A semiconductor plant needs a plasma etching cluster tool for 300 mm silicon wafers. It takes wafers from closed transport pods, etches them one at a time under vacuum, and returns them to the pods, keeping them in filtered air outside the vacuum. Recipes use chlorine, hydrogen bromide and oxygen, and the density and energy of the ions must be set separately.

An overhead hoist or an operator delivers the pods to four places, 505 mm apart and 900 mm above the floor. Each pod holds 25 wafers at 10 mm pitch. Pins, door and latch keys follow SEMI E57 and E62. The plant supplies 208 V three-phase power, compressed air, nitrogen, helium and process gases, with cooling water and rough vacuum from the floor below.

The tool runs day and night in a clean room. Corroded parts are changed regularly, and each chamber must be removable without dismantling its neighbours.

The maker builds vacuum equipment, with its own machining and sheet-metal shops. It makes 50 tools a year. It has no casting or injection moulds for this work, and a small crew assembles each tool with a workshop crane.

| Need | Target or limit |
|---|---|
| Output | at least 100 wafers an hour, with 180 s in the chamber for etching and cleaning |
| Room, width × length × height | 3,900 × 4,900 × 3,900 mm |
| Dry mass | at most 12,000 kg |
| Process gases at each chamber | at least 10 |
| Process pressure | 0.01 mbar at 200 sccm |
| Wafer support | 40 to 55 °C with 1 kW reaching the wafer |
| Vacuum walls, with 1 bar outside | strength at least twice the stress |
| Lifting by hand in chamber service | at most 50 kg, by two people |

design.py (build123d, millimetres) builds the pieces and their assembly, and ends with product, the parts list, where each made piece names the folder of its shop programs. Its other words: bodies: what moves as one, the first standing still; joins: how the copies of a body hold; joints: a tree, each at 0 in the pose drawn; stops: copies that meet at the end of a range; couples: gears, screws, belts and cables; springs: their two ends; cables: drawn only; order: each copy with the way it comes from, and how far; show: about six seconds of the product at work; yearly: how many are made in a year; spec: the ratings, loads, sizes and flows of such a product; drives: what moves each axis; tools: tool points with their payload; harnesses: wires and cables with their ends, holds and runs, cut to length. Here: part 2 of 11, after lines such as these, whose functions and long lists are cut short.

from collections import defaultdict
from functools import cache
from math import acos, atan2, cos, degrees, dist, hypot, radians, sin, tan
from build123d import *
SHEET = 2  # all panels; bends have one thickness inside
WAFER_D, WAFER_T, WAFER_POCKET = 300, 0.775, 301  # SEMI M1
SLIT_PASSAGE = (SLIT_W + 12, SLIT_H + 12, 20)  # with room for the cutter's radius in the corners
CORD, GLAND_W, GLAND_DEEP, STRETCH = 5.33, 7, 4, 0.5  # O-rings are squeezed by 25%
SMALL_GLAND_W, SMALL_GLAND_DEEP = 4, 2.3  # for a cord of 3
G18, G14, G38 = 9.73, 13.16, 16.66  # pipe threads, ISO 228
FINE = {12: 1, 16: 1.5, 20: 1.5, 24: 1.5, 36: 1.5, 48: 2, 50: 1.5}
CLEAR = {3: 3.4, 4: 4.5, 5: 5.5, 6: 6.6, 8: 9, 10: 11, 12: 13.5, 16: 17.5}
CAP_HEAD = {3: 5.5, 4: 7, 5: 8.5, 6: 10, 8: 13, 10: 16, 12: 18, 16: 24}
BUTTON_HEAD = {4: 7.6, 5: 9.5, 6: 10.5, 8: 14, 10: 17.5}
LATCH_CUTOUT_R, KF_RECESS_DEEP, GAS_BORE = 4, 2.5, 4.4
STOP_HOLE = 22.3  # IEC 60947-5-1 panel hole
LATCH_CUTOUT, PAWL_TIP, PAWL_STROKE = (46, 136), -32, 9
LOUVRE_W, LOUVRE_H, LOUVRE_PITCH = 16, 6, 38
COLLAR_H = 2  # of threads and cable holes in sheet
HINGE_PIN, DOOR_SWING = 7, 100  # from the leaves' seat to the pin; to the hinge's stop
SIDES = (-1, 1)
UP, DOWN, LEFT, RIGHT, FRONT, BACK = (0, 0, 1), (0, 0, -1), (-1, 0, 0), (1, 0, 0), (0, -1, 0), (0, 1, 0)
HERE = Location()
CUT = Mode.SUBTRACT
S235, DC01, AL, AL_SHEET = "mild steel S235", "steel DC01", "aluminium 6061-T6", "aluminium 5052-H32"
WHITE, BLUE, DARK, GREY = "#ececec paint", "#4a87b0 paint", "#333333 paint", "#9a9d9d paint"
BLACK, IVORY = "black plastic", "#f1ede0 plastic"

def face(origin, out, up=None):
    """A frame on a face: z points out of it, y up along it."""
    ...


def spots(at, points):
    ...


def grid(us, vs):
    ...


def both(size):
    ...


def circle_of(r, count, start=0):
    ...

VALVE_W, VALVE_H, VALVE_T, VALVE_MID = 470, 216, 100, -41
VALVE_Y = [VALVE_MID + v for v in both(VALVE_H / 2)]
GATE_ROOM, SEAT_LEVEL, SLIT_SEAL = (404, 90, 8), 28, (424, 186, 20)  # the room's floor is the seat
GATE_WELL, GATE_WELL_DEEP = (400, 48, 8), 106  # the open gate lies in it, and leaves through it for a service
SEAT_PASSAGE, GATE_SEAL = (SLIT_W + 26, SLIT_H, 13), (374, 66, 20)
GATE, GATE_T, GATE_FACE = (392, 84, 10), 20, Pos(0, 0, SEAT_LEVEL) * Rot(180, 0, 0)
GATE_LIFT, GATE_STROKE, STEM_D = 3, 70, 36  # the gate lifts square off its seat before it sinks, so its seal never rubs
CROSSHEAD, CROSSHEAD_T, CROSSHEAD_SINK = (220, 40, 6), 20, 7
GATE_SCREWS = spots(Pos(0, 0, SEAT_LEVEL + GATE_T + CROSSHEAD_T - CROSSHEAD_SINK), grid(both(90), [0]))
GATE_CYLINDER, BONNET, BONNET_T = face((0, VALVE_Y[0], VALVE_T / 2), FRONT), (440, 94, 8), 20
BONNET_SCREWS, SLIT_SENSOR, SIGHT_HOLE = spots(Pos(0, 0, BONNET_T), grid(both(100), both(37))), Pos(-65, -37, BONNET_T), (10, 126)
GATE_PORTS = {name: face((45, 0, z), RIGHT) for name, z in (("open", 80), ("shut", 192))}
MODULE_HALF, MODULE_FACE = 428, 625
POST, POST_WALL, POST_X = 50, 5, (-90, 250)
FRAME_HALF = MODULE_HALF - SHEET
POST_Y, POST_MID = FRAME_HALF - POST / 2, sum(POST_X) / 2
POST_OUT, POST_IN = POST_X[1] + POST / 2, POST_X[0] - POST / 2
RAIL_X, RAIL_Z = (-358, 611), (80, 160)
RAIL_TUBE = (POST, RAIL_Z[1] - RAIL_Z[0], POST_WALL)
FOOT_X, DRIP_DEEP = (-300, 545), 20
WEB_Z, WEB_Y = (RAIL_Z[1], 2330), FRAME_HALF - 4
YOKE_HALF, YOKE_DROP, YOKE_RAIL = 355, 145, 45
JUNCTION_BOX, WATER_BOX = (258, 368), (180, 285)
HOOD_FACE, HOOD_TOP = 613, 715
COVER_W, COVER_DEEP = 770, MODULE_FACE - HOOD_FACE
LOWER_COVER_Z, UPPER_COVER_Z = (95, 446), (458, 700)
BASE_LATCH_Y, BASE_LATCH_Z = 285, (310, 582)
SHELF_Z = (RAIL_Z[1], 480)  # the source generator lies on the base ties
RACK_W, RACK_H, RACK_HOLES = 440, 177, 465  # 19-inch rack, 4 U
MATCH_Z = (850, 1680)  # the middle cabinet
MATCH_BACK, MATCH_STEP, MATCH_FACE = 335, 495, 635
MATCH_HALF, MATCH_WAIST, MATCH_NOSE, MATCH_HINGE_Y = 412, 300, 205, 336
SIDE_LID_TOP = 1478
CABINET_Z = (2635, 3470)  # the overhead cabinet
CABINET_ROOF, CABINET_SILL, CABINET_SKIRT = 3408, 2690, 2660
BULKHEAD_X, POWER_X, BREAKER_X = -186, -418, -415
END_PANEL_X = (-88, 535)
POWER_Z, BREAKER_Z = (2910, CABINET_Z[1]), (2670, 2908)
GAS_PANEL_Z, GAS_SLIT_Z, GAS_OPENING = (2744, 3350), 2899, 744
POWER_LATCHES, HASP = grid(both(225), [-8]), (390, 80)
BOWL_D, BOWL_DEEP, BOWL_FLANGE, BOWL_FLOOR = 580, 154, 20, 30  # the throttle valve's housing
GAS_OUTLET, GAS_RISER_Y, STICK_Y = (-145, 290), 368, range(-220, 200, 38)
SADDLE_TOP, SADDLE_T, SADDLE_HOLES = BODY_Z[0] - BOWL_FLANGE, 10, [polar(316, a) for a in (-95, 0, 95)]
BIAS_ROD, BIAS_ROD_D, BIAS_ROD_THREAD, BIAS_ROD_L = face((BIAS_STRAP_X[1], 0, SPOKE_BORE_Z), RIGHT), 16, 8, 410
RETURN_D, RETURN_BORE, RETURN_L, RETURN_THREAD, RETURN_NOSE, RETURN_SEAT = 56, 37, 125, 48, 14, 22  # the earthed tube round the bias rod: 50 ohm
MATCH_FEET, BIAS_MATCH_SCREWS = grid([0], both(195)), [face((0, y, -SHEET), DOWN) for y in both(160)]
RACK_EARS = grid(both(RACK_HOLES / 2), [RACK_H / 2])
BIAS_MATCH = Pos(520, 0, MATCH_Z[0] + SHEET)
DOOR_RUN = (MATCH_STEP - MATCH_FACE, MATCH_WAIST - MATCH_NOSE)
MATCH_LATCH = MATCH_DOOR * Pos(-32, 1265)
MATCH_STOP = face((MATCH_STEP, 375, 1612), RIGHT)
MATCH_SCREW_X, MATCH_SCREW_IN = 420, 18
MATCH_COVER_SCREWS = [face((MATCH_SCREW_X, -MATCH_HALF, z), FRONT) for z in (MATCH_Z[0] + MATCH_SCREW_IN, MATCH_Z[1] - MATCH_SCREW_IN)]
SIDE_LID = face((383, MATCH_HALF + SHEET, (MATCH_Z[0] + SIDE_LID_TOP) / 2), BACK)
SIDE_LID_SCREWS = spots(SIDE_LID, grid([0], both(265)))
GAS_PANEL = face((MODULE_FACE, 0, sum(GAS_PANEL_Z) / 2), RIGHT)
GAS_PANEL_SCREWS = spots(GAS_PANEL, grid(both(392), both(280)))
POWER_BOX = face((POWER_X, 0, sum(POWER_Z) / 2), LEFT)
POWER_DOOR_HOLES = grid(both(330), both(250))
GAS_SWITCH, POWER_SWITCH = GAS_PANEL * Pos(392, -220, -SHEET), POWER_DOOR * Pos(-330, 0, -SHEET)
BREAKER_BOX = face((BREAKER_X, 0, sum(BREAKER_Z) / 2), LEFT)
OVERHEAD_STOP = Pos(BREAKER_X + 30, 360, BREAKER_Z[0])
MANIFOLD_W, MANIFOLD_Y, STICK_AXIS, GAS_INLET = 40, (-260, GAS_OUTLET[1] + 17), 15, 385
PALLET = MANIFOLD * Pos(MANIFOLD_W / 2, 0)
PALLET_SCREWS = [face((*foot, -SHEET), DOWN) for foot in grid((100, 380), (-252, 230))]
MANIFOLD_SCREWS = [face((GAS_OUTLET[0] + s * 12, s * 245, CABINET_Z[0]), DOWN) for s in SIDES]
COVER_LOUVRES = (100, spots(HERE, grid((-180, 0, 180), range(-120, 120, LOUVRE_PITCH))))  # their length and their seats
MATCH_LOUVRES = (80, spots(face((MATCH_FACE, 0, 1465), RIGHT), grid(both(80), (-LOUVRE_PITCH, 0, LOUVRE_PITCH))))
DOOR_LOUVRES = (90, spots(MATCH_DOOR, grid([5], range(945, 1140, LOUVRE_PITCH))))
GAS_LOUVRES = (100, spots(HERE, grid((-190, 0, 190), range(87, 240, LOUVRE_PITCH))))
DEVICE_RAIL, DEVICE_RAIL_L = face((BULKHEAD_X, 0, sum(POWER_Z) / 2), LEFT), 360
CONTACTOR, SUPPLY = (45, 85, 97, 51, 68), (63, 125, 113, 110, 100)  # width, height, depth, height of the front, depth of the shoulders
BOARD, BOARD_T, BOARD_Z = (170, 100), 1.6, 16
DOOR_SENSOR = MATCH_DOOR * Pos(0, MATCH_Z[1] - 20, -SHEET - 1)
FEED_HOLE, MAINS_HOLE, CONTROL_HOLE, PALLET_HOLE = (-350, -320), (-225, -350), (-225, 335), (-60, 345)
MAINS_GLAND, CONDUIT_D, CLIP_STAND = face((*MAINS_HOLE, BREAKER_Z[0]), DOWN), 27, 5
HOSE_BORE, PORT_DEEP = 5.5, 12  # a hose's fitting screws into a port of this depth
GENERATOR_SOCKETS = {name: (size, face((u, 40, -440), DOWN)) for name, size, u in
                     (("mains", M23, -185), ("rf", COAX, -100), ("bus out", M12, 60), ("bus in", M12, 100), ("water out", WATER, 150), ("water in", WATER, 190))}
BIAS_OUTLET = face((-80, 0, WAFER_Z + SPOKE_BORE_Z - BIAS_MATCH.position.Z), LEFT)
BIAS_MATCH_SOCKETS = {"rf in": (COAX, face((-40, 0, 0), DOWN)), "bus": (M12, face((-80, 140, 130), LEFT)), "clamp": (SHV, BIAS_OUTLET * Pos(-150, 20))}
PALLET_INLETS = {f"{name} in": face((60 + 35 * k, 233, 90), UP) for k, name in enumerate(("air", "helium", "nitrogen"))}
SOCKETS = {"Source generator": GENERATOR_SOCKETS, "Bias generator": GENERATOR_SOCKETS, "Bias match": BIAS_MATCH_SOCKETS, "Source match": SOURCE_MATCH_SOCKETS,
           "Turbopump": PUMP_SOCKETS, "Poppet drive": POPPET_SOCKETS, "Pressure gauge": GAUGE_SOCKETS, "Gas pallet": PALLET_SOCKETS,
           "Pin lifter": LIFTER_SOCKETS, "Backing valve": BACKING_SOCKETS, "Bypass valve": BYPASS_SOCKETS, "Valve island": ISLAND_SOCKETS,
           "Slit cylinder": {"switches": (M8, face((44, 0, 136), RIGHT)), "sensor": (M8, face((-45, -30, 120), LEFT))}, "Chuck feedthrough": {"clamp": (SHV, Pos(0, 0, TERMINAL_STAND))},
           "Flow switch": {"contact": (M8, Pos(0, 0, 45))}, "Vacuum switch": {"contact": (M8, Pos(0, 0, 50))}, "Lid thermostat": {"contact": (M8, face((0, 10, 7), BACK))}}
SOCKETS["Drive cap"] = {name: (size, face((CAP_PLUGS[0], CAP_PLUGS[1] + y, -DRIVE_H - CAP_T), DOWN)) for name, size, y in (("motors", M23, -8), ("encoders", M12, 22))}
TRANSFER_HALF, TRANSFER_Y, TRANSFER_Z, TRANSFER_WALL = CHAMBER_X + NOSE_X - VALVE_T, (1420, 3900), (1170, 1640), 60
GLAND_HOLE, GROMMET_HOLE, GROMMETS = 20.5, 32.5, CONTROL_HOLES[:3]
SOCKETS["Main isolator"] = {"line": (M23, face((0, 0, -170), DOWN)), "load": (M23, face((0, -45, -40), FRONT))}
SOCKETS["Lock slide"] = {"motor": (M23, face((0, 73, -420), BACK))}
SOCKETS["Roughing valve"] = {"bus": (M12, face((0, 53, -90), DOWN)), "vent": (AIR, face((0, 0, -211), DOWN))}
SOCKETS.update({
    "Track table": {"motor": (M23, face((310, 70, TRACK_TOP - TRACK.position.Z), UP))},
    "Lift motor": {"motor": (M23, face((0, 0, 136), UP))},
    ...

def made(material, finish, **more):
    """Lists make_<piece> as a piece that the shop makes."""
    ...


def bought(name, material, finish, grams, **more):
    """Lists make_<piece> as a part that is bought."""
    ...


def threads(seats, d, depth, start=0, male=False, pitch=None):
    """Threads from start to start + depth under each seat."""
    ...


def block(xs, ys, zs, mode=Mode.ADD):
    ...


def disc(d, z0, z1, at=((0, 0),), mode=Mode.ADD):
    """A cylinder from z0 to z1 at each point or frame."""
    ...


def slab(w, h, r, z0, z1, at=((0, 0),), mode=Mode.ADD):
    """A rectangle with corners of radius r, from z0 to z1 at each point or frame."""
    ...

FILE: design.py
def outline_of(corners, plane=Plane.XY):
    """A sketch through corners (u, v), or (u, v, radius) where they are round."""
    with BuildSketch(plane) as outline:
        Polygon(*[c[:2] for c in corners], align=None)
        for u, v, r in (c for c in corners if len(c) == 3):
            fillet(outline.vertices().sort_by_distance((u, v, 0))[0], r)
    return outline.sketch


def prism(corners, z0, z1, plane=Plane.XY, mode=Mode.ADD):
    extrude(outline_of(corners, plane.offset(z0)), z1 - z0, dir=plane.z_dir, mode=mode)


def turned(profile, at=HERE, mode=Mode.ADD):
    """A profile of (radius, z) turned about z."""
    solid = revolve(outline_of(profile, Plane.XZ), Axis.Z, mode=Mode.PRIVATE)
    add(at * solid, mode=mode)


def drill(seats, d, depth, start=0, at=HERE):
    """Holes from start to start + depth under each seat; at is where the piece stands among the seats."""
    disc(d, -start - depth, -start, [at.inverse() * s for s in seats], CUT)


def box_tube(w, h, wall, length):
    slab(w, h, 2 * wall, 0, length)
    slab(w - 2 * wall, h - 2 * wall, wall, 0, length, mode=CUT)


def sheet(corners, folds=(), t=SHEET):
    """Sheet from z = -t to 0, corners counter-clockwise. Each fold (a, b, height) is a flange down from that edge, with a relief at both ends."""
    relief = 2.5 * t
    prism(corners, -t, 0)
    edges = [(Vector(a), Vector(b) - Vector(a), height) for a, b, height in folds]
    planes = [Plane(origin=a + run, x_dir=run.cross(Vector(UP)), z_dir=-run) for a, run, _ in edges]
    for plane, (_, run, _) in zip(planes, edges):
        prism([(-relief, -t), (t, -t), (t, 0), (-relief, 0)], 0, run.length, plane, CUT)
    for plane, (_, run, height) in zip(planes, edges):
        prism([(-relief, 0), (-relief, -t), (-t, -t, t), (-t, -height), (0, -height), (0, 0, 2 * t)], relief, run.length - relief, plane)


def pan(w, h, depth, sides="NESW", inset=0, t=SHEET, notched=""):
    """A rectangle of sheet about the origin, with flanges on the sides named; they end inset short of the corners. Those in notched are parted in the middle."""
    x, y = w / 2, h / 2
    edges = {"S": ((inset - x, -y), (x - inset, -y)), "E": ((x, inset - y), (x, y - inset)), "N": ((x - inset, y), (inset - x, y)), "W": ((-x, y - inset), (-x, inset - y))}
    folds = []
    for s in sides:
        a, b = map(Vector, edges[s])
        folds += [(a, (a + b) / 2, depth), ((a + b) / 2, b, depth)] if s in notched else [(a, b, depth)]
    sheet([(-x, -y), (x, -y), (x, y), (-x, y)], folds, t)


def folded(line, z0, z1, plane=Plane.XY, t=SHEET, bend=1):
    """Sheet folded along a line of points, with so many thicknesses inside each bend; the metal lies to its left."""
    inside, outside = (bend * t,), (bend * t + t,)
    points = [Vector(p) for p in line]
    ways = [(b - a).normalized() for a, b in zip(points, points[1:])]
    near, far = [], []
    for p, a, b in zip(points, ways[:1] + ways, ways + ways[-1:]):
        q, turn = p + Vector(UP).cross(a + b) * (t / (1 + a.dot(b))), a.cross(b).Z
        radii = ((), ()) if abs(turn) < 1e-6 else (outside, inside) if turn > 0 else (inside, outside)
        near.append((p.X, p.Y, *radii[0]))
        far.append((q.X, q.Y, *radii[1]))
    prism(near + far[::-1], z0, z1, plane)


def louvres(length, seats, t=SHEET):
    """Punched hoods that stand on z = 0 and open toward -y."""
    with BuildPart(mode=Mode.PRIVATE) as hood:
        prism([(-LOUVRE_W / 2, 0), (LOUVRE_W / 2, 0), (-LOUVRE_W / 2, LOUVRE_H)], -length / 2, length / 2, Plane.YZ)
        prism([(-length / 2, 0), (length / 2, 0), (length / 2 - LOUVRE_H, LOUVRE_H), (LOUVRE_H - length / 2, LOUVRE_H)], -LOUVRE_W, LOUVRE_W, Plane.XZ, Mode.INTERSECT)
    with Locations(*seats):
        add(hood.part)
        add(Pos(0, 0, -t) * hood.part, mode=CUT)


def collars(seats, d, start=0, at=HERE):
    """Holes with a rim drawn inward, in a sheet whose face lies start under each seat."""
    disc(d + SHEET, -start - SHEET - COLLAR_H, -start - SHEET, [at.inverse() * s for s in seats])
    drill(seats, d, SHEET + COLLAR_H, start, at)


def sockets(listed):
    for (d, length), seat in listed.values():
        disc(d, 0, length, [seat])


def gland(bore, z, way=-1, at=((0, 0),)):
    """The groove for an O-ring of that bore in the face at z; way is into the metal. The ring hugs its inner wall."""
    r = bore / 2 + STRETCH
    for p in at:
        turned([(r, z), (r + GLAND_W, z), (r + GLAND_W, z + way * GLAND_DEEP), (r, z + way * GLAND_DEEP)], Pos(*p), CUT)


def small_gland(bore, at):
    """The same for a cord of 3, under a seat."""
    r = bore / 2
    turned([(r, -SMALL_GLAND_DEEP), (r + SMALL_GLAND_W, -SMALL_GLAND_DEEP), (r + SMALL_GLAND_W, 0), (r, 0)], at, CUT)


def laid_gland(w, h, r, z, at=((0, 0),)):
    """The same for a ring laid round a rounded rectangle, under z."""
    out = (GLAND_W - CORD) / 2 + STRETCH
    band(w + 2 * out, h + 2 * out, r + out, GLAND_W, z - GLAND_DEEP, z, at, CUT)


KF = {16: (30, 17.2, 20, 16), 40: (55, 41.2, 44.5, 40)}  # ISO 2861: outside, recess, tube, bore


def kf_stub(size, length, at):
    """A KF flange with its face on z = 0 of the frame and its tube behind it."""
    outside, recess, tube, bore = (d / 2 for d in KF[size])
    turned([(bore, -length), (tube, -length), (tube, -3 - (outside - tube) * tan(radians(15))), (outside, -3), (outside, 0), (recess, 0), (recess, -2.5), (bore, -2.5)], at)


def pipe(path, d, wall):
    with BuildSketch(Plane(origin=path @ 0, z_dir=path % 0)) as section:
        Circle(d / 2)
        Circle(d / 2 - wall, mode=CUT)
    sweep(section.sketch, path)


# ---- Standard parts

@cache
def cap_screw(d, length):
    with BuildPart() as p:
        disc(d, -length, 0)
        disc(CAP_HEAD[d], 0, d)
        prism(circle_of(0.46 * d, 6), d / 2, d, mode=CUT)
    return p.part


@cache
def button_screw(d, length):
    with BuildPart() as p:
        with BuildSketch(Plane.XZ):
            with BuildLine():
                rim = Polyline((0.4 * d, 0.55 * d), (0, 0.55 * d), (0, -length), (d / 2, -length), (d / 2, 0), (BUTTON_HEAD[d] / 2, 0), (BUTTON_HEAD[d] / 2, 0.08 * d))
                RadiusArc(rim @ 1, rim @ 0, -d)
            make_face()
        revolve(axis=Axis.Z)
        prism(circle_of(0.35 * d, 6), 0.2 * d, d, mode=CUT)
    return p.part


@cache
def o_ring(bore):
    """At its free size, about the middle of a groove under z = 0."""
    with BuildPart() as p, Locations((0, 0, -GLAND_DEEP / 2)):
        Torus((bore + CORD) / 2, CORD / 2)
    return p.part


def laid_o_ring(w, h, r, z):
    """At its free size, round a rounded rectangle at z."""
    path = RectangleRounded(w, h, r, mode=Mode.PRIVATE).wire().moved(Pos(0, 0, z))
    with BuildPart() as p:
        with BuildSketch(Plane(origin=path @ 0, z_dir=path % 0)):
            Circle(CORD / 2)
        sweep(path=path)
    return p.part


def slit_passage(seats, depth):
    slab(*SLIT_PASSAGE, -depth, 0, seats, CUT)


def band(w, h, r, wide, z0, z1, at=((0, 0),), mode=Mode.ADD):
    """A band round a rounded rectangle: a seam, or a cord's groove."""
    with BuildPart(mode=Mode.PRIVATE) as ring:
        slab(w + wide, h + wide, r + wide / 2, z0, z1)
        slab(w - wide, h - wide, r - wide / 2, z0, z1, mode=CUT)
    with Locations(*at):
        add(ring.part, mode=mode)


@bought("silicon wafer 300 mm", "silicon", "#5a6070 paint", 128, prop=True)
def make_wafer():
    with BuildPart() as p:
        disc(WAFER_D, 0, WAFER_T)
        prism([(WAFER_D / 2 - 1, 0), (WAFER_D / 2 + 1, -2), (WAFER_D / 2 + 1, 2)], 0, WAFER_T, mode=CUT)
    return p.part


@bought("pendant emergency stop station 76 mm with shroud and clip-in nipple for a 22.3 hole, 2 NC", "plastic", "#d8b818 plastic", 180, inside="#8c1410 plastic")
def make_stop_button():
    """It hangs from z = 0 and looks to -x."""
    with BuildPart() as p:
        turned([(0, -22), (38, -22, 6), (38, 50), (33, 50), (31, 28), (20, 28), (20, 56), (17, 58), (0, 55)], face((0, 0, -58), LEFT))
        turned([(0, -26), (15, -26), (15, 0), (STOP_HOLE / 2, 0), (STOP_HOLE / 2, 12), (0, 12)])
    return p.part


@bought("snap-in emergency stop button for a 22.3 hole, 40 mm head in a 72 mm guard, 2 NC", "plastic", "#8c1410 plastic", 95, inside="#d8a018 plastic")
def make_guarded_stop():
    with BuildPart() as p:
        turned([(0, -45), (10.5, -45), (10.5, -10), (11.6, -3), (11.6, -SHEET), (11, -SHEET), (11, 0), (14.75, 0), (14.75, 11), (10, 11), (10, 20), (20, 20), (20, 39, 8), (0, 39)])
        turned([(14, 0), (36, 0), (36, 14), (35.5, 14), (22, SHEET), (14, SHEET)])
    return p.part


def latch_case():
    slab(70, 160, 8, 0, 5)
    chamfer(edges().group_by(Axis.Z)[-1], 2)
    slab(LATCH_CUTOUT[0] - 10, LATCH_CUTOUT[1], 4, -24, 0, [(-5, 0)])
    prism([(-LATCH_CUTOUT[0] / 2, -5), (-LATCH_CUTOUT[0] / 2, -24), (-14, -24)], *both(LATCH_CUTOUT[1]), Plane.XZ, CUT)  # clears the jamb as a door swings
    slab(22, 30, 4, -10, 5, [(0, -46)], CUT)
    band(32, 88, 4, 1.5, 3, 5, [(0, 18)], CUT)


def pawl(grip, back):
    """It bears behind the frame; its ramp lets the panel be pushed shut."""
    prism([(back, -grip), (PAWL_TIP, -grip), (PAWL_TIP, -grip - 1), (PAWL_TIP + 8, -grip - 9), (back, -grip - 9)], 36, 56, Plane.XZ)


@bought("flush lever latch 70 x 160, clip-in, with spring pawl, grip 14", "zinc", BLACK, 260)
def make_latch():
    with BuildPart() as p:
        latch_case()
        pawl(COVER_DEEP + SHEET, -12)
    return p.part


DOOR_LATCH, DOOR_GRIP = "flush slide latch 70 x 160, clip-in, with spring pawl, grip 4.6", 4.6


@bought(DOOR_LATCH, "zinc", BLACK, 220)
def make_door_latch():
    with BuildPart() as p:
        latch_case()
        block((PAWL_TIP, PAWL_STROKE - 6), (-56.05, -35.95), (-DOOR_GRIP - 9.05, 0.05 - DOOR_GRIP), CUT)
    return p.part


@bought(DOOR_LATCH, "zinc", BLACK, 40)
def make_door_latch_pawl():
    with BuildPart() as p:
        pawl(DOOR_GRIP, -6)
        block((-11, -6), (-56, -36), (-DOOR_GRIP, 4))
    return p.part


def hinge_leaf(side, knuckles):
    with BuildPart() as p:
        block((side * 7, side * 24), both(35), (0, 4))
        for y0, y1 in knuckles:
            disc(12, y0, y1, [face((0, 0, HINGE_PIN), BACK)])
            block((0, side * 9), (y0, y1), (2, 6))
        if side > 0:
            stop = [(Pos(0, HINGE_PIN) * Rot(0, 0, -DOOR_SWING) * Pos(-r, -HINGE_PIN)).position for r in (14, 10)]
            prism([(8, 4), (15, 4), (10, 20), *[(v.X, v.Y) for v in stop], (2, 17.5), (7, 13)], *both(12), Plane.XZ)  # the door's face meets this lug
        else:
            block((-24, -9), both(13), (0, 4), CUT)
        disc(6 if side > 0 else 6.1, -35, 35, [face((0, 0, HINGE_PIN), BACK)], Mode.ADD if side > 0 else CUT)
    return p.part


@bought("weld-on stop hinge 70 x 48, opens 100 degrees", "steel", "black paint", 80)
def make_hinge_fixed_leaf():
    return hinge_leaf(1, [(-35, -17), (17, 35)])


@bought("weld-on stop hinge 70 x 48, opens 100 degrees", "steel", "black paint", 65)
def make_hinge_door_leaf():
    return hinge_leaf(-1, [both(16.9)])


# ---- Slit valves. Their housings are part of the transfer chamber and the locks; air behind a gate presses it onto its seat.

def gate_rooms(seats, turn=0):
    with BuildPart(mode=Mode.PRIVATE) as room:
        slab(*GATE_ROOM, SEAT_LEVEL, VALVE_T)
        slab(*GATE_WELL, -GATE_WELL_DEEP, 0, [GATE_CYLINDER])
        slab(*SEAT_PASSAGE, -TRANSFER_WALL - 10, VALVE_T)
        disc(SIGHT_HOLE[0], -SIGHT_HOLE[1], 0, [sight_hole(turn)])
    with Locations(*seats):
        add(room.part, mode=CUT)
    drill([seat * GATE_CYLINDER * s for seat in seats for s in BONNET_SCREWS], 8, 26, BONNET_T)


def sight_hole(turn):
    """The wafer sensor looks up through it, beside the gate."""
    return GATE_CYLINDER * Rot(0, 0, turn) * SLIT_SENSOR * Pos(0, 0, -BONNET_T)


@made(AL, "aluminium")
def make_slit_gate():
    with BuildPart() as p:
        slab(*GATE, -GATE_T, 0)
        laid_gland(*GATE_SEAL, 0)
        drill(GATE_SCREWS, 6, 16, CROSSHEAD_T - CROSSHEAD_SINK, GATE_FACE)
    return p.part


@bought("O-ring FKM 265 x 5.33, bonded into the gate", "rubber FKM", "black rubber", 35)
def make_gate_seal():
    return laid_o_ring(*GATE_SEAL, -GLAND_DEEP / 2)


@bought("O-ring FKM 370 x 5.33, laid round the slit", "rubber FKM", "black rubber", 47)
def make_slit_seal():
    return laid_o_ring(*SLIT_SEAL, -GLAND_DEEP / 2)


SLIT_CYLINDER = "bellows-sealed L-motion air actuator 80 x 70 with a cross stroke of 3, guided for 500 N m, with end lock, two end switches and a sensor socket, on a bonnet flange with its O-rings"


@bought(SLIT_CYLINDER, "aluminium", "aluminium", 4600, threads=threads([SLIT_SENSOR], 12, BONNET_T, pitch=FINE[12]))
def make_slit_cylinder():
    with BuildPart() as p:
        slab(*BONNET, 0, BONNET_T)
        slab(90, 90, 10, 0, 205)
        disc(80, 92, 115.05 + GATE_STROKE, mode=CUT)
        slab(STEM_D + 0.1, STEM_D + 2 * GATE_LIFT + 0.1, 17, 0, 92, mode=CUT)
        drill(BONNET_SCREWS, CLEAR[8], BONNET_T)
        drill([SLIT_SENSOR], 12, BONNET_T)
        drill(GATE_PORTS.values(), G18, PORT_DEEP)
        sockets(SOCKETS["Slit cylinder"])
    return p.part


@bought(SLIT_CYLINDER, "stainless steel", "stainless", 500)
def make_slit_piston():
    with BuildPart() as p:
        disc(79.9, 95, 115)
        slab(STEM_D + 0.1, STEM_D + GATE_LIFT + 0.1, 17, 95, 108.05, [(0, GATE_LIFT / 2)], CUT)
    return p.part


@bought(SLIT_CYLINDER, "stainless steel", "stainless", 3200)
def make_slit_stem():
    """Its crosshead presses on the gate's back, in line with the seal."""
    back = (SEAT_LEVEL + GATE_T, SEAT_LEVEL + GATE_T + CROSSHEAD_T)
    with BuildPart() as p:
        disc(STEM_D, VALVE_Y[0] + GATE[1] / 2 + 2, 108, [GATE_CYLINDER])
        block(both(30), (-60, 0), back)
        slab(*CROSSHEAD, *back)
        drill(GATE_SCREWS, CLEAR[6], CROSSHEAD_T)
        drill(GATE_SCREWS, CAP_HEAD[6] + 1, CROSSHEAD_SINK, -CROSSHEAD_SINK)
    return p.part


SLIT_SENSOR_LEAD = face((-8, 0, 24), LEFT)


@bought("laser wafer sensor, range 200, 24 V, vacuum-tight window nose M12 x 1 with its O-ring, swivel head with its lead", "stainless steel", "stainless", 45, threads=threads([HERE], 12, 18, male=True, pitch=FINE[12]))
def make_slit_sensor():
    """The gate stays open while it sees a wafer; the wafer's edges, as they pass, give its offset on the blade."""
    with BuildPart() as p:
        disc(12, -18, 0)
        slab(16, 16, 4, 0, 32)
    return p.part


# ---- Process module: frame

def levelling_foot(d, pad, stand):
    with BuildPart() as p:
        turned([(0, 0), (pad / 2, 0), (pad / 2, 8), (d, 18), (d / 2, 22), (d / 2, stand + 40), (0, stand + 40)])
        if stand > 50:
            prism(circle_of(0.87 * d, 6), 20, 20 + 0.8 * d)
            prism(circle_of(0.87 * d, 6), stand - 0.8 * d, stand)
    return p.part


def foot_thread(d, stand):
    return threads([Pos(0, 0, stand + 40)], d, 40, male=True)


@bought("levelling foot M16 x 100, base 55, with lock nut, 1500 kg", "steel", "#606060 paint", 380, threads=foot_thread(16, RAIL_Z[0]))
def make_module_foot():
    return levelling_foot(16, 55, RAIL_Z[0])


CASTOR_X, CASTOR_DROP, CASTOR_HOLE = (-245, -92, 362), 12, 18  # for the shipping castors


@made(S235, WHITE)
def make_base_rail():
    with BuildPart() as p:
        box_tube(*RAIL_TUBE, RAIL_X[1] - RAIL_X[0])
        drill([face((0, -RAIL_TUBE[1] / 2, x - RAIL_X[0]), FRONT) for x in FOOT_X], 16, POST_WALL)
        drill([face((POST / 2, -CASTOR_DROP, x - RAIL_X[0]), RIGHT) for x in CASTOR_X], CASTOR_HOLE, POST)
    return p.part


@made(S235, WHITE)
def make_base_tie():
    with BuildPart() as p:
        box_tube(*RAIL_TUBE, 2 * POST_Y - POST)
    return p.part


POST_HOLE_Z = (1740, 1790, 1900, 2060)


@made(S235, WHITE)
def make_post():
    with BuildPart() as p:
        box_tube(POST, POST, POST_WALL, CABINET_Z[0] - RAIL_Z[1])
        drill([face((POST / 2, 0, z), RIGHT) for z in POST_HOLE_Z], CLEAR[8], POST)
    return p.part


WEB_FOLD, WEB_HOLE, WEB_HOLE_X, WEB_HOLE_DROP = 25, 8, range(-105, 106, 35), 28


@made(DC01, WHITE)
def make_post_web():
    w, h = POST_X[1] - POST_X[0] - POST, WEB_Z[1] - WEB_Z[0]
    with BuildPart() as p:
        pan(w, h, WEB_FOLD, notched="EW")  # the flanges lie against the posts
        disc(WEB_HOLE, -SHEET, 0, grid(WEB_HOLE_X, [h / 2 - WEB_HOLE_DROP]), CUT)
    return p.part


SADDLE_END, SADDLE_FOLD, SADDLE_PLAY = 370, 70, 10


@made(S235, WHITE)
def make_chamber_saddle():
    """The chamber slides in from the mainframe's side, and sits on its bowl's flange."""
    half, mouth = POST_Y - POST / 2, BOWL_D + SADDLE_PLAY
    with BuildPart() as p:
        folded([(half, -SADDLE_FOLD), (half, 0), (-half, 0), (-half, -SADDLE_FOLD)], POST_IN, SADDLE_END, Plane.YZ, SADDLE_T, 1.6)
        slab(2 * mouth, mouth, mouth / 2, -SADDLE_T, 0, [(-mouth / 2, 0)], CUT)
        disc(CLEAR[16], -SADDLE_T, 0, SADDLE_HOLES, CUT)
    return p.part


LINE_GUARD_W, LINE_GUARD_FOLD, LINE_GUARD_FOLD_L = 55, 40, 680
LINE_GUARD_HEAD = [(LINE_GUARD_W, 705), (185, 820), (185, 868), (165, 868), (0, 728)]


@made(DC01, WHITE)
def make_line_guard():
    """Covers the gas line where it runs down the inner post."""
    corners = [(0, 0), (LINE_GUARD_W, 0), *LINE_GUARD_HEAD]
    with BuildPart() as p:
        sheet(corners, [(corners[1], (LINE_GUARD_W, LINE_GUARD_FOLD_L), LINE_GUARD_FOLD), (corners[-1], corners[0], LINE_GUARD_FOLD)])
    return p.part


JUNCTION_DEEP, JUNCTION_HOLE, JUNCTION_HOLES = 110, 6, grid([-55], (-130, 20))


@made(DC01, WHITE)
def make_junction_box():
    with BuildPart() as p:
        pan(*JUNCTION_BOX, JUNCTION_DEEP)
        disc(JUNCTION_HOLE, -SHEET, 0, JUNCTION_HOLES, CUT)
    return p.part


WATER_BOX_DEEP, WATER_BOX_SLOT, WATER_BOX_SLOTS = 100, (10, 110, 3), grid((-30, 0, 30), [-45])


@made(DC01, "#b4b4b4 paint")
def make_water_box():
    """Covers the place where cooling water comes up through the floor."""
    with BuildPart() as p:
        pan(*WATER_BOX, WATER_BOX_DEEP, "NEW")
        slab(*WATER_BOX_SLOT, -SHEET, 0, WATER_BOX_SLOTS, CUT)
    return p.part


DRIP_W, DRIP_OVER = 320, 13


@made(DC01, GREY)
def make_drip_tray():
    with BuildPart() as p:
        pan(DRIP_W, 2 * (POST_Y + DRIP_OVER), DRIP_DEEP)
    return p.part


# ---- Process module: generator cabinet

HOOD_GAP, HOOD_VENT, HOOD_VENTS = 6, (40, 24, 4), grid(range(-300, -20, 53), both(MODULE_HALF - 26))


@made(DC01, WHITE)
def make_generator_hood():
    with BuildPart() as p:
        folded([(MODULE_HALF, RAIL_Z[0]), (MODULE_HALF, HOOD_TOP), (-MODULE_HALF, HOOD_TOP), (-MODULE_HALF, RAIL_Z[0])], POST_OUT + HOOD_GAP - HOOD_FACE, 0, Plane.YZ)
        slab(*HOOD_VENT, HOOD_TOP - SHEET, HOOD_TOP, HOOD_VENTS, CUT)
    return p.part


RACK_OPENING, RACK_FRONT_R = (RACK_W + 10, RACK_H + 6, 2), 3


@made(DC01, WHITE)
def make_rack_front():
    with BuildPart() as p:
        sheet([(-FRAME_HALF, RAIL_Z[0]), (FRAME_HALF, RAIL_Z[0]), (FRAME_HALF, HOOD_TOP - SHEET, RACK_FRONT_R), (-FRAME_HALF, HOOD_TOP - SHEET, RACK_FRONT_R)])
        slab(*RACK_OPENING, -SHEET, 0, [(0, z + RACK_H / 2) for z in SHELF_Z], CUT)
        collars([Pos(u, z + v) for z in SHELF_Z for u, v in RACK_EARS], 5)
        slab(*LATCH_CUTOUT, LATCH_CUTOUT_R, -SHEET, 0, grid(both(BASE_LATCH_Y), BASE_LATCH_Z), CUT)
    return p.part


SHELF_DEEP = 320


@made(DC01, WHITE)
def make_rack_shelf():
    with BuildPart() as p:
        pan(SHELF_DEEP, 2 * FRAME_HALF, 22)
    return p.part


@made(DC01, WHITE)
def make_upper_cover():
    with BuildPart() as p:
        pan(COVER_W, UPPER_COVER_Z[1] - UPPER_COVER_Z[0], COVER_DEEP)
        slab(*LATCH_CUTOUT, LATCH_CUTOUT_R, -SHEET, 0, grid(both(BASE_LATCH_Y), [BASE_LATCH_Z[1] - sum(UPPER_COVER_Z) / 2]), CUT)
    return p.part


@made(DC01, WHITE)
def make_lower_cover():
    with BuildPart() as p:
        pan(COVER_W, LOWER_COVER_Z[1] - LOWER_COVER_Z[0], COVER_DEEP)
        slab(*LATCH_CUTOUT, LATCH_CUTOUT_R, -SHEET, 0, grid(both(BASE_LATCH_Y), [BASE_LATCH_Z[0] - sum(LOWER_COVER_Z) / 2]), CUT)
        louvres(*COVER_LOUVRES)
    return p.part


def generator():
    with BuildPart() as p:
        block(both(RACK_W / 2), (0, RACK_H), (-440, 0))
        block(both(241), (0, RACK_H), (0, 3))
        disc(CLEAR[5], 0, 3, RACK_EARS, CUT)
        slab(6, 120, 2, -2, 3, grid(range(-190, 0, 24), [RACK_H / 2]), CUT)
        slab(120, 40, 2, 2, 3, [(110, 120)], CUT)
        sockets(GENERATOR_SOCKETS)
    return p.part


@bought("RF generator 13.56 MHz 3 kW, 208 V, water cooled, 19 inch 4 U", "aluminium with electronics", GREY, 32000)
def make_source_generator():
    return generator()


@bought("RF generator 13.56 MHz 1.5 kW, 208 V, water cooled, 19 inch 4 U", "aluminium with electronics", GREY, 24000)
def make_bias_generator():
    return generator()


# ---- Process module: middle cabinet

TRUNK_HALF = [(540, 90), (380, 230), (POST_OUT + 10, 230)]


@made(DC01, GREY)
def make_cable_trunk():
    with BuildPart() as p:
        folded([(x, -y) for x, y in TRUNK_HALF[::-1]] + TRUNK_HALF, 0, MATCH_Z[0] - HOOD_TOP)
    return p.part


MATCH_DECK_FOLD, MATCH_DECK_INSET, BIAS_CABLE_HOLE = 32, (3, 5), 36
MATCH_PUSH = 38  # the match slides so far onto the bias line
SENSOR_LUG_SHARES, SENSOR_LUG_H = (0.3, 0.7), 36


@made(DC01, WHITE)
def make_match_deck():
    """Floor and roof of the middle cabinet; a lug behind the door carries the interlock sensor."""
    back, across = MATCH_DECK_INSET
    side, step, nose = MATCH_HALF - SHEET, MATCH_STEP - back, MATCH_FACE - back
    half = [(nose, MATCH_NOSE - across), (step, MATCH_WAIST - across), (step, side), (MATCH_BACK, side)]
    corners = half + [(x, -y) for x, y in half[::-1]]
    lug = [Vector(half[0]) + Vector(DOOR_RUN) * share for share in SENSOR_LUG_SHARES]
    with BuildPart() as p:
        sheet(corners, [(*corners[k:k + 2], MATCH_DECK_FOLD) for k in (2, 3, 4)] + [(*lug, SENSOR_LUG_H)])
        collars([face((MATCH_SCREW_X, s * side, -MATCH_SCREW_IN), (0, s, 0)) for s in SIDES], 5)
        drill([DOOR_SENSOR], 12, 10, at=Pos(0, 0, MATCH_Z[1]))
        drill([Pos(BIAS_MATCH.position.X, 0) * s for s in BIAS_MATCH_SCREWS], CLEAR[5], SHEET)
        slab(BIAS_CABLE_HOLE + MATCH_PUSH, BIAS_CABLE_HOLE, 10, -SHEET, 0, [((BIAS_MATCH * BIAS_MATCH_SOCKETS["rf in"][1]).position.X + MATCH_PUSH / 2, 0)], CUT)
    return p.part


SIDE_OPENING = (170, 490, 10)


@made(DC01, WHITE)
def make_hinge_wall():
    with BuildPart() as p:
        folded([(MATCH_STEP, MATCH_HINGE_Y + 2), (MATCH_STEP, MATCH_HALF), (POST_OUT, MATCH_HALF)], *MATCH_Z)
        drill([MATCH_STOP], STOP_HOLE, SHEET)
        collars(SIDE_LID_SCREWS, 5, SHEET)
        slab(*SIDE_OPENING, -2 * SHEET, -SHEET, [SIDE_LID], CUT)
    return p.part


SIDE_LID_W, SIDE_LID_SLOT, SIDE_LID_SLOT_AT = 208, (14, 146, 5), (-92, 124)


@made(DC01, WHITE)
def make_side_lid():
    with BuildPart() as p:
        slab(SIDE_LID_W, SIDE_LID_TOP - MATCH_Z[0], 3, -SHEET, 0)
        slab(*SIDE_LID_SLOT, -SHEET, 0, [SIDE_LID_SLOT_AT], CUT)
        drill(SIDE_LID_SCREWS, CLEAR[5], SHEET, at=SIDE_LID)
    return p.part


MATCH_JAMB = 29  # the door's stop and keeper


@made(DC01, WHITE)
def make_match_cover():
    edge = Vector(MATCH_FACE, MATCH_NOSE - 3)
    jamb = edge + Vector(DOOR_RUN).normalized() * MATCH_JAMB
    with BuildPart() as p:
        folded([(POST_OUT + 2, -MATCH_HALF), (MATCH_STEP, -MATCH_HALF), (MATCH_STEP, -MATCH_WAIST), (MATCH_FACE, -MATCH_NOSE), edge, jamb], *MATCH_Z)
        louvres(*MATCH_LOUVRES)
        drill(MATCH_COVER_SCREWS, CLEAR[5], SHEET)
    return p.part


@made(DC01, WHITE)
def make_match_door():
    with BuildPart() as p:
        folded([(MATCH_FACE, MATCH_NOSE), (MATCH_STEP, MATCH_WAIST), (MATCH_STEP, MATCH_HINGE_Y - 2)], *MATCH_Z)
        slab(*LATCH_CUTOUT, LATCH_CUTOUT_R, -SHEET, 0, [MATCH_LATCH], CUT)
        louvres(*DOOR_LOUVRES)
    return p.part


@bought("automatic RF matching network 1.5 kW with sprung coaxial outlet 16 / 56 and filtered chuck supply 2 kV, 24 V", "aluminium with vacuum capacitors", "aluminium", 14000, threads=threads(BIAS_MATCH_SCREWS, 5, 12, SHEET))
def make_bias_match():
    """Contact fingers in its case grip the return tube; an insulated socket behind them grips the rod."""
    with BuildPart() as p:
        slab(160, 360, 5, 0, 600)
        drill([BIAS_OUTLET], RETURN_D, 18)
        turned([(12, -45), (RETURN_BORE / 2, -45), (RETURN_BORE / 2, 0), (12, 0)], BIAS_OUTLET, CUT)
        drill([BIAS_OUTLET], BIAS_ROD_D, 40)
        drill(BIAS_MATCH_SCREWS, 5, 12, SHEET)
        sockets(BIAS_MATCH_SOCKETS)
    return p.part


# ---- Process module: overhead cabinet

GAS_BOX_MID = (BULKHEAD_X + MODULE_FACE - SHEET) / 2
SILL_WINDOW, SILL_WINDOW_AT = (250, 28, 4), (POST_MID + 15, 32)
GAS_LINE_HOLE, PALLET_HOLE_D = 24, 40


@made(DC01, WHITE)
def make_cabinet_floor():
    at = face((GAS_BOX_MID, 0, CABINET_Z[0]), DOWN)
    with BuildPart() as p:
        pan(MODULE_FACE - BULKHEAD_X - 3 * SHEET, 2 * FRAME_HALF, CABINET_SILL - CABINET_Z[0])
        slab(*SILL_WINDOW, -SHEET, 0, [at.inverse() * face((SILL_WINDOW_AT[0], s * FRAME_HALF, CABINET_Z[0] + SILL_WINDOW_AT[1]), (0, s, 0)) for s in SIDES], CUT)
        drill(MANIFOLD_SCREWS, CLEAR[5], SHEET, at=at)
        drill([PALLET * s for s in PALLET_SCREWS], CLEAR[6], SHEET, at=at)
        drill([face((*GAS_OUTLET, CABINET_Z[0]), DOWN)], GAS_LINE_HOLE, SHEET, at=at)
        drill([face((*PALLET_HOLE, CABINET_Z[0]), DOWN)], PALLET_HOLE_D, SHEET, at=at)
    return p.part


HOIST_TRACK_L = 796


@bought("strut channel 41 x 41 x 2.5 x 796, plain steel, with four splice holes of 9 at one end, for a trolley of 250 kg", "steel", WHITE, 2100)
def make_hoist_track():
    """It stiffens the floor under the gas pallet. The service hoist runs in it over the chamber's axis, and on along a length spliced to its end."""
    half = [(20.5, 0), (20.5, -41), (11, -41), (11, -34), (13.5, -34), (13.5, -38.5), (18, -38.5), (18, -2.5)]
    with BuildPart() as p:
        prism(half + [(-y, z) for y, z in half[::-1]], *both(HOIST_TRACK_L / 2), Plane.YZ)
        drill([face((HOIST_TRACK_L / 2 - x, s * 20.5, -20), (0, s, 0)) for x, s in grid((20, 60), SIDES)], CLEAR[8], 2.5)  # for the spliced length's side plates
    return p.part


END_PANEL_GAP, CABINET_HOLE = 4, 7
CABINET_FRONT_HOLES, BULKHEAD_HOLES = grid((560, 600), (3170, 3245, 3320)), grid((-160, -115), (3090, 3170, 3245))
GAS_OPENING_Z = (GAS_PANEL_Z[0] - 5, GAS_PANEL_Z[1] + 3)

@made(DC01, WHITE)
def make_cabinet_front():
    x = MODULE_FACE - SHEET
    with BuildPart() as p:
        folded([(END_PANEL_X[1] + END_PANEL_GAP, -MODULE_HALF), (x, -MODULE_HALF), (x, MODULE_HALF), (END_PANEL_X[1] + END_PANEL_GAP, MODULE_HALF)], CABINET_SKIRT, CABINET_ROOF)
        block((x - SHEET, x), both(GAS_OPENING / 2), GAS_OPENING_Z, CUT)
        collars(GAS_PANEL_SCREWS, 5, SHEET)
        drill([GAS_SWITCH], 12, SHEET)
        drill([face((u, s * MODULE_HALF, z), (0, s, 0)) for s in SIDES for u, z in CABINET_FRONT_HOLES], CABINET_HOLE, SHEET)
    return p.part


@made(DC01, WHITE)
def make_cabinet_bulkhead():
    with BuildPart() as p:
        folded([(END_PANEL_X[0] - END_PANEL_GAP, MODULE_HALF), (BULKHEAD_X, MODULE_HALF), (BULKHEAD_X, -MODULE_HALF), (END_PANEL_X[0] - END_PANEL_GAP, -MODULE_HALF)], CABINET_SKIRT, CABINET_ROOF)
        drill([face((u, s * MODULE_HALF, z), (0, s, 0)) for s in SIDES for u, z in BULKHEAD_HOLES], CABINET_HOLE, SHEET)
    return p.part


def cabinet_end(mirrored):
    """The overhead cabinet's end wall, which runs down into the knees on both posts. y = 0 is the cabinet's floor."""
    (back, front), (inner, outer) = END_PANEL_X, (POST_X[0] + POST / 2, POST_X[1] - POST / 2)
    skirt, sill, roof = (z - CABINET_Z[0] for z in (CABINET_SKIRT - 3, CABINET_SILL, CABINET_ROOF))
    knees = [((POST_MID - YOKE_HALF, -10), (POST_IN - 2, -YOKE_DROP)), ((POST_OUT + 2, -YOKE_DROP), (POST_MID + YOKE_HALF, -10))]
    bay = [(inner, -YOKE_DROP), (inner, -YOKE_RAIL), (outer, -YOKE_RAIL), (outer, -YOKE_DROP)]
    rim = [(front, sill), (front, roof), (back, roof), (back, sill)]
    with BuildPart() as p:
        sheet([(back, skirt), (POST_MID - YOKE_HALF, skirt), *knees[0], *bay, *knees[1], (POST_MID + YOKE_HALF, skirt), (front, skirt), *rim[1:3]],
              [(*knee, POST) for knee in knees] + [(a, b, 20) for a, b in zip(rim, rim[1:])])
        slab(535, 46, 23, -SHEET, 0, [((back + front) / 2, 530)], CUT)  # sweep air for the exhausted gas box
        slab(*SILL_WINDOW, -SHEET, 0, [SILL_WINDOW_AT], CUT)
        slab(270, SHEET, 0, -SHEET, 0, [(380, sill - 3)], CUT)  # the seam between wall and sill is a slit
        disc(9, -SHEET, 0, grid([POST_MID + x for x in (-120, -90, 90, 120)], [-YOKE_RAIL / 2]), CUT)
        if mirrored:
            mirror(about=Plane.YZ, mode=Mode.REPLACE)
    return p.part


@made(DC01, WHITE)
def make_left_cabinet_end():
    return cabinet_end(mirrored=False)


@made(DC01, WHITE)
def make_right_cabinet_end():
    return cabinet_end(mirrored=True)


GAS_PANEL_LAP, GAS_PANEL_DEEP, GAS_PANEL_RETURN, GAS_SLIT_H = 35, 18, 34, 6


@made(DC01, WHITE)
def make_gas_panel():
    with BuildPart() as p:
        pan(GAS_OPENING + 2 * GAS_PANEL_LAP, GAS_PANEL_Z[1] - GAS_PANEL_Z[0], GAS_PANEL_DEEP, "NS", GAS_PANEL_RETURN)
        slab(GAS_OPENING, GAS_SLIT_H, GAS_SLIT_H / 2, -SHEET, 0, [(0, GAS_SLIT_Z - GAS_PANEL.position.Z)], CUT)
        louvres(*GAS_LOUVRES)
        drill(GAS_PANEL_SCREWS, CLEAR[5], SHEET, at=GAS_PANEL)
    return p.part


LIFT_TUBE, EXHAUST = (100, 60, 3), Pos(0, 250)
EXHAUST_D, EXHAUST_BOLTS, GAS_SUPPLY_HOLE = 150, circle_of(91, 6), 22


@made(DC01, WHITE)
def make_cabinet_roof():
    with BuildPart() as p:
        pan(MODULE_FACE - SHEET - BULKHEAD_X, 2 * MODULE_HALF, LIFT_TUBE[1], "NS", LIFT_TUBE[0])
        disc(EXHAUST_D, -SHEET, 0, [EXHAUST], CUT)  # for the flange of the fab's exhaust duct
        disc(CLEAR[8], -SHEET, 0, spots(EXHAUST, EXHAUST_BOLTS), CUT)
        disc(GAS_SUPPLY_HOLE, -SHEET, 0, grid([GAS_BOX_MID - PALLET.position.X - GAS_INLET], STICK_Y), CUT)  # gas supplies
        disc(GAS_SUPPLY_HOLE, -SHEET, 0, [(GAS_BOX_MID - (PALLET * seat).position.X, seat.position.Y) for seat in PALLET_INLETS.values()], CUT)  # air, helium and nitrogen
    return p.part


@made(S235, WHITE)
def make_lifting_tube():
    with BuildPart() as p:
        box_tube(*LIFT_TUBE, 2 * MODULE_HALF)
    return p.part


POWER_WINDOW, POWER_VENT_WINDOW, POWER_VENT_Y, POWER_RISER = (370, 300, 10), (720, 140, 10), 165, (760, 190, 10)
POWER_VENT_D, POWER_VENT_GRID, POWER_HOLE_D, HASP_CUTOUT, POWER_DOOR_GAP = 6, (36, 30, 20, 5), 14, (34, 40, 4), (5, 4)


@made(DC01, WHITE)
def make_power_box():
    with BuildPart() as p:
        pan(2 * FRAME_HALF, POWER_Z[1] - POWER_Z[0], BULKHEAD_X - POWER_X)
        slab(*POWER_WINDOW, -SHEET, 0, mode=CUT)
        slab(*POWER_VENT_WINDOW, -SHEET, 0, grid([0], both(POWER_VENT_Y)), CUT)
        slab(*LATCH_CUTOUT, LATCH_CUTOUT_R, -SHEET, 0, POWER_LATCHES, CUT)
        disc(POWER_HOLE_D, -SHEET, 0, POWER_DOOR_HOLES, CUT)
        slab(*HASP_CUTOUT, -SHEET, 0, [HASP], CUT)
        drill([POWER_SWITCH], 12, COVER_DEEP, at=POWER_BOX)
        slab(*POWER_RISER, -SHEET, 0, [POWER_BOX.inverse() * face(((POWER_X + BULKHEAD_X) / 2, 0, POWER_Z[0]), DOWN, RIGHT)], CUT)  # wires rise from the breakers
        drill([Pos(*FEED_HOLE, POWER_Z[1])], 32.5, SHEET, at=POWER_BOX)  # for the feed's conduit
    return p.part


@made(DC01, WHITE)
def make_power_door():
    with BuildPart() as p:
        pan(2 * (FRAME_HALF - POWER_DOOR_GAP[0]), POWER_Z[1] - POWER_Z[0] - 2 * POWER_DOOR_GAP[1], COVER_DEEP)
        with BuildSketch():
            with Locations((0, -POWER_VENT_Y)), GridLocations(*POWER_VENT_GRID):
                Circle(POWER_VENT_D / 2)
            with Locations(*POWER_LATCHES):
                RectangleRounded(*LATCH_CUTOUT, LATCH_CUTOUT_R)
            with Locations(*POWER_DOOR_HOLES):
                Circle(POWER_HOLE_D / 2)
            with Locations(HASP):
                RectangleRounded(*HASP_CUTOUT)  # for the lock-out hasp
        extrude(amount=-SHEET, mode=CUT)
    return p.part


@bought("clip-in lock-out hasp for a cut-out 34 x 40, with a staple for a padlock", "zinc", "#7d7f80 paint", 60)
def make_hasp():
    w, h, r = HASP_CUTOUT
    with BuildPart() as p:
        slab(w, h, r, -8, 0)
        slab(w + 6, h + 6, r + 3, 0, 2)
        slab(w - 6, h - 6, r, -6, 2, mode=CUT)
        prism([(-10, -6), (10, -6), (10, 14, 9), (-10, 14, 9)], *both(2), Plane.YZ)
        drill([face((2, 0, 5), RIGHT)], 9, 4)
    return p.part


BREAKER_CUTOUT = (690, 100, 3)
BREAKER_BOX_W, BREAKER_CABLE_HOLE, BREAKER_VENT, BREAKER_VENT_AT = 810, 44, (44, 120, 5), (68, -95)


@made(DC01, WHITE)
def make_breaker_box():
    with BuildPart() as p:
        pan(BREAKER_BOX_W, BREAKER_Z[1] - BREAKER_Z[0], BULKHEAD_X - BREAKER_X, "ESW")
        slab(*BREAKER_CUTOUT, -SHEET, 0, mode=CUT)
        slab(*BREAKER_VENT, -SHEET, 0, [face((s * BREAKER_BOX_W / 2, *BREAKER_VENT_AT), (s, 0, 0)) for s in SIDES], CUT)
        drill([OVERHEAD_STOP], STOP_HOLE, SHEET, -SHEET, BREAKER_BOX)
        drill([face((*CONTROL_HOLE, BREAKER_Z[0]), DOWN)], BREAKER_CABLE_HOLE, SHEET, at=BREAKER_BOX)
        drill([MAINS_GLAND], GROMMET_HOLE, SHEET, at=BREAKER_BOX)
    return p.part


@bought("clip-in breaker panel 208 V 40 A, with isolator, three-pole breakers of 20, 10 and 6 A and earth bar", "plastic and copper", "white plastic", 5200)
def make_breaker_panel():
    with BuildPart() as p:
        slab(740, 136, 4, 0, 6)
        slab(*BREAKER_CUTOUT, -75, 0)
        with GridLocations(54, 0, 12, 1) as poles:
            places = poles.locations
        slab(46, 26, 0, -10, 6, places, CUT)
        slab(40, 8, 0, -10, 10, places)
    return p.part


# ---- Process module: electrics and water

def top_hat(length):
    """IEC 60715 rail 35 x 7.5 along x."""
    half = [(13.5, 0), (13.5, 6.5), (17.5, 6.5), (17.5, 7.5), (12.5, 7.5), (12.5, 1)]
    prism(half + [(-y, z) for y, z in half[::-1]], *both(length / 2), Plane.YZ)


def rail_foot(width):
    block(both(width / 2), both(16), (0, 5.5), CUT)
    block(both(width / 2), both(17.6), (4.3, 5.5), CUT)


def rail_device(width, height, depth, nose, shoulder):
    with BuildPart() as p:
        block(both(width / 2), both(height / 2), (0, shoulder + 5.5))
        block(both(width / 2), both(nose / 2), (0, depth + 5.5))
        rail_foot(width)
    return p.part


def terminals(device, side, share=0.55):
    """Where wires enter a rail device from above (1) or below (-1)."""
    return face((0, side * device[1] / 2, share * device[4] + 5.5), (0, side, 0))


def earthed_rail(length):
    with BuildPart() as p:
        top_hat(length)
        block((length / 2 - 34, length / 2 + 2), both(28), (7.5, 45))
    return p.part


def earth_terminals(length, side):
    return face((length / 2 - 16, side * 28, 30), (0, side, 0))


@bought("top-hat rail 35 x 7.5 x 360, bare steel, with a five-way earth clamp", "steel", "steel", 190)
def make_device_rail():
    return earthed_rail(DEVICE_RAIL_L)


@bought("rail power supply 208 V to 24 V 10 A 240 W", "PA6-GF30 V0", "light grey plastic", 900)
def make_module_supply():
    return rail_device(*SUPPLY)


@bought("contactor 3-pole 25 A, coil 24 V DC, twin terminals", "PA6-GF30 V0", "light grey plastic", 254)
def make_contactor():
    return rail_device(*CONTACTOR)


def carrier(card):
    (x, y), top = (size / 2 for size in card), BOARD_Z + BOARD_T
    with BuildPart() as p:
        block(both(x + 3), both(22), (0, 8))
        block(both(x + 3), (-y - 2, y), (8, 11))
        for s in SIDES:
            block((s * (x - 2), s * (x + 3)), (-y - 2, y), (11, top + 2))
            prism([(s * (x - 0.6), y), (s * (x + 3), y), (s * (x + 3), y + 4), (s * (x + 0.4), y + 4)], 11, top + 2)  # catch
        block(both(x), both(y), (BOARD_Z, top), CUT)
        rail_foot(2 * x + 6)
    return p.part


@bought("clip-on rail carrier with two catches, for a card of 170 x 100", "PA6 V0", "green plastic", 120)
def make_card_carrier():
    return carrier(BOARD)


@made("FR4", "green plastic")
def make_module_board():
    """The module's controller: two interlock channels that feed the contactor's coil, and the CAN bus to its units."""
    with BuildPart() as p:
        slab(*BOARD, 0, 0, BOARD_T)
    return p.part


@bought("inductive safety sensor M12, flush, 2 mm, two outputs 24 V, with lock nut", "brass", "nickel", 33, threads=threads([HERE], 12, 42, male=True, pitch=FINE[12]))
def make_door_sensor():
    with BuildPart() as p:
        disc(12, -60, 0)
        prism(circle_of(9.8, 6), -8.85, -4.85)
    return p.part


@bought("plunger interlock switch M12 x 1 with locking patch, two contacts that open as the cover leaves", "brass", "nickel", 45, threads=threads([HERE], 12, 40, male=True, pitch=FINE[12]))
def make_cover_switch():
    """The cover lies on z = 0 and presses the plunger flush."""
    with BuildPart() as p:
        disc(12, -60, 0)
        prism(circle_of(8, 6), -50, -40)
        turned([(2.5, -3), (3, -3), (3, 0), (2.5, 0)], mode=CUT)
    return p.part


@bought("snap-in conduit gland M32 with strain relief insert, for corrugated conduit of bore 20", "PA6 V0", "light grey plastic", 35)
def make_conduit_gland():
    with BuildPart() as p:
        turned([(0, -10), (15.5, -10), (16.7, -3), (16.7, -SHEET), (16, -SHEET), (16, 0), (17, 0), (17, 18, 3), (0, 18)])
        prism(circle_of(21, 6), 0, 6)
        disc(CONDUIT_D, -10, 18, mode=CUT)
    return p.part


def saddle_clip(d):
    """It stands on z = 0 and closes round what runs along y."""
    axis = [face((0, 0, CLIP_STAND + d / 2), BACK)]
    with BuildPart() as p:
        slab(20, 16, 2, 0, CLIP_STAND - 1)
        disc(d + 6, -8, 8, axis)
        disc(d, -8, 8, axis, CUT)
    return p.part


@bought("weld-on hinged steel clamp for conduit of bore 20", "steel", "zinc steel", 30)
def make_conduit_clip():
    return saddle_clip(CONDUIT_D)


WATER_GALLERY_D = 12
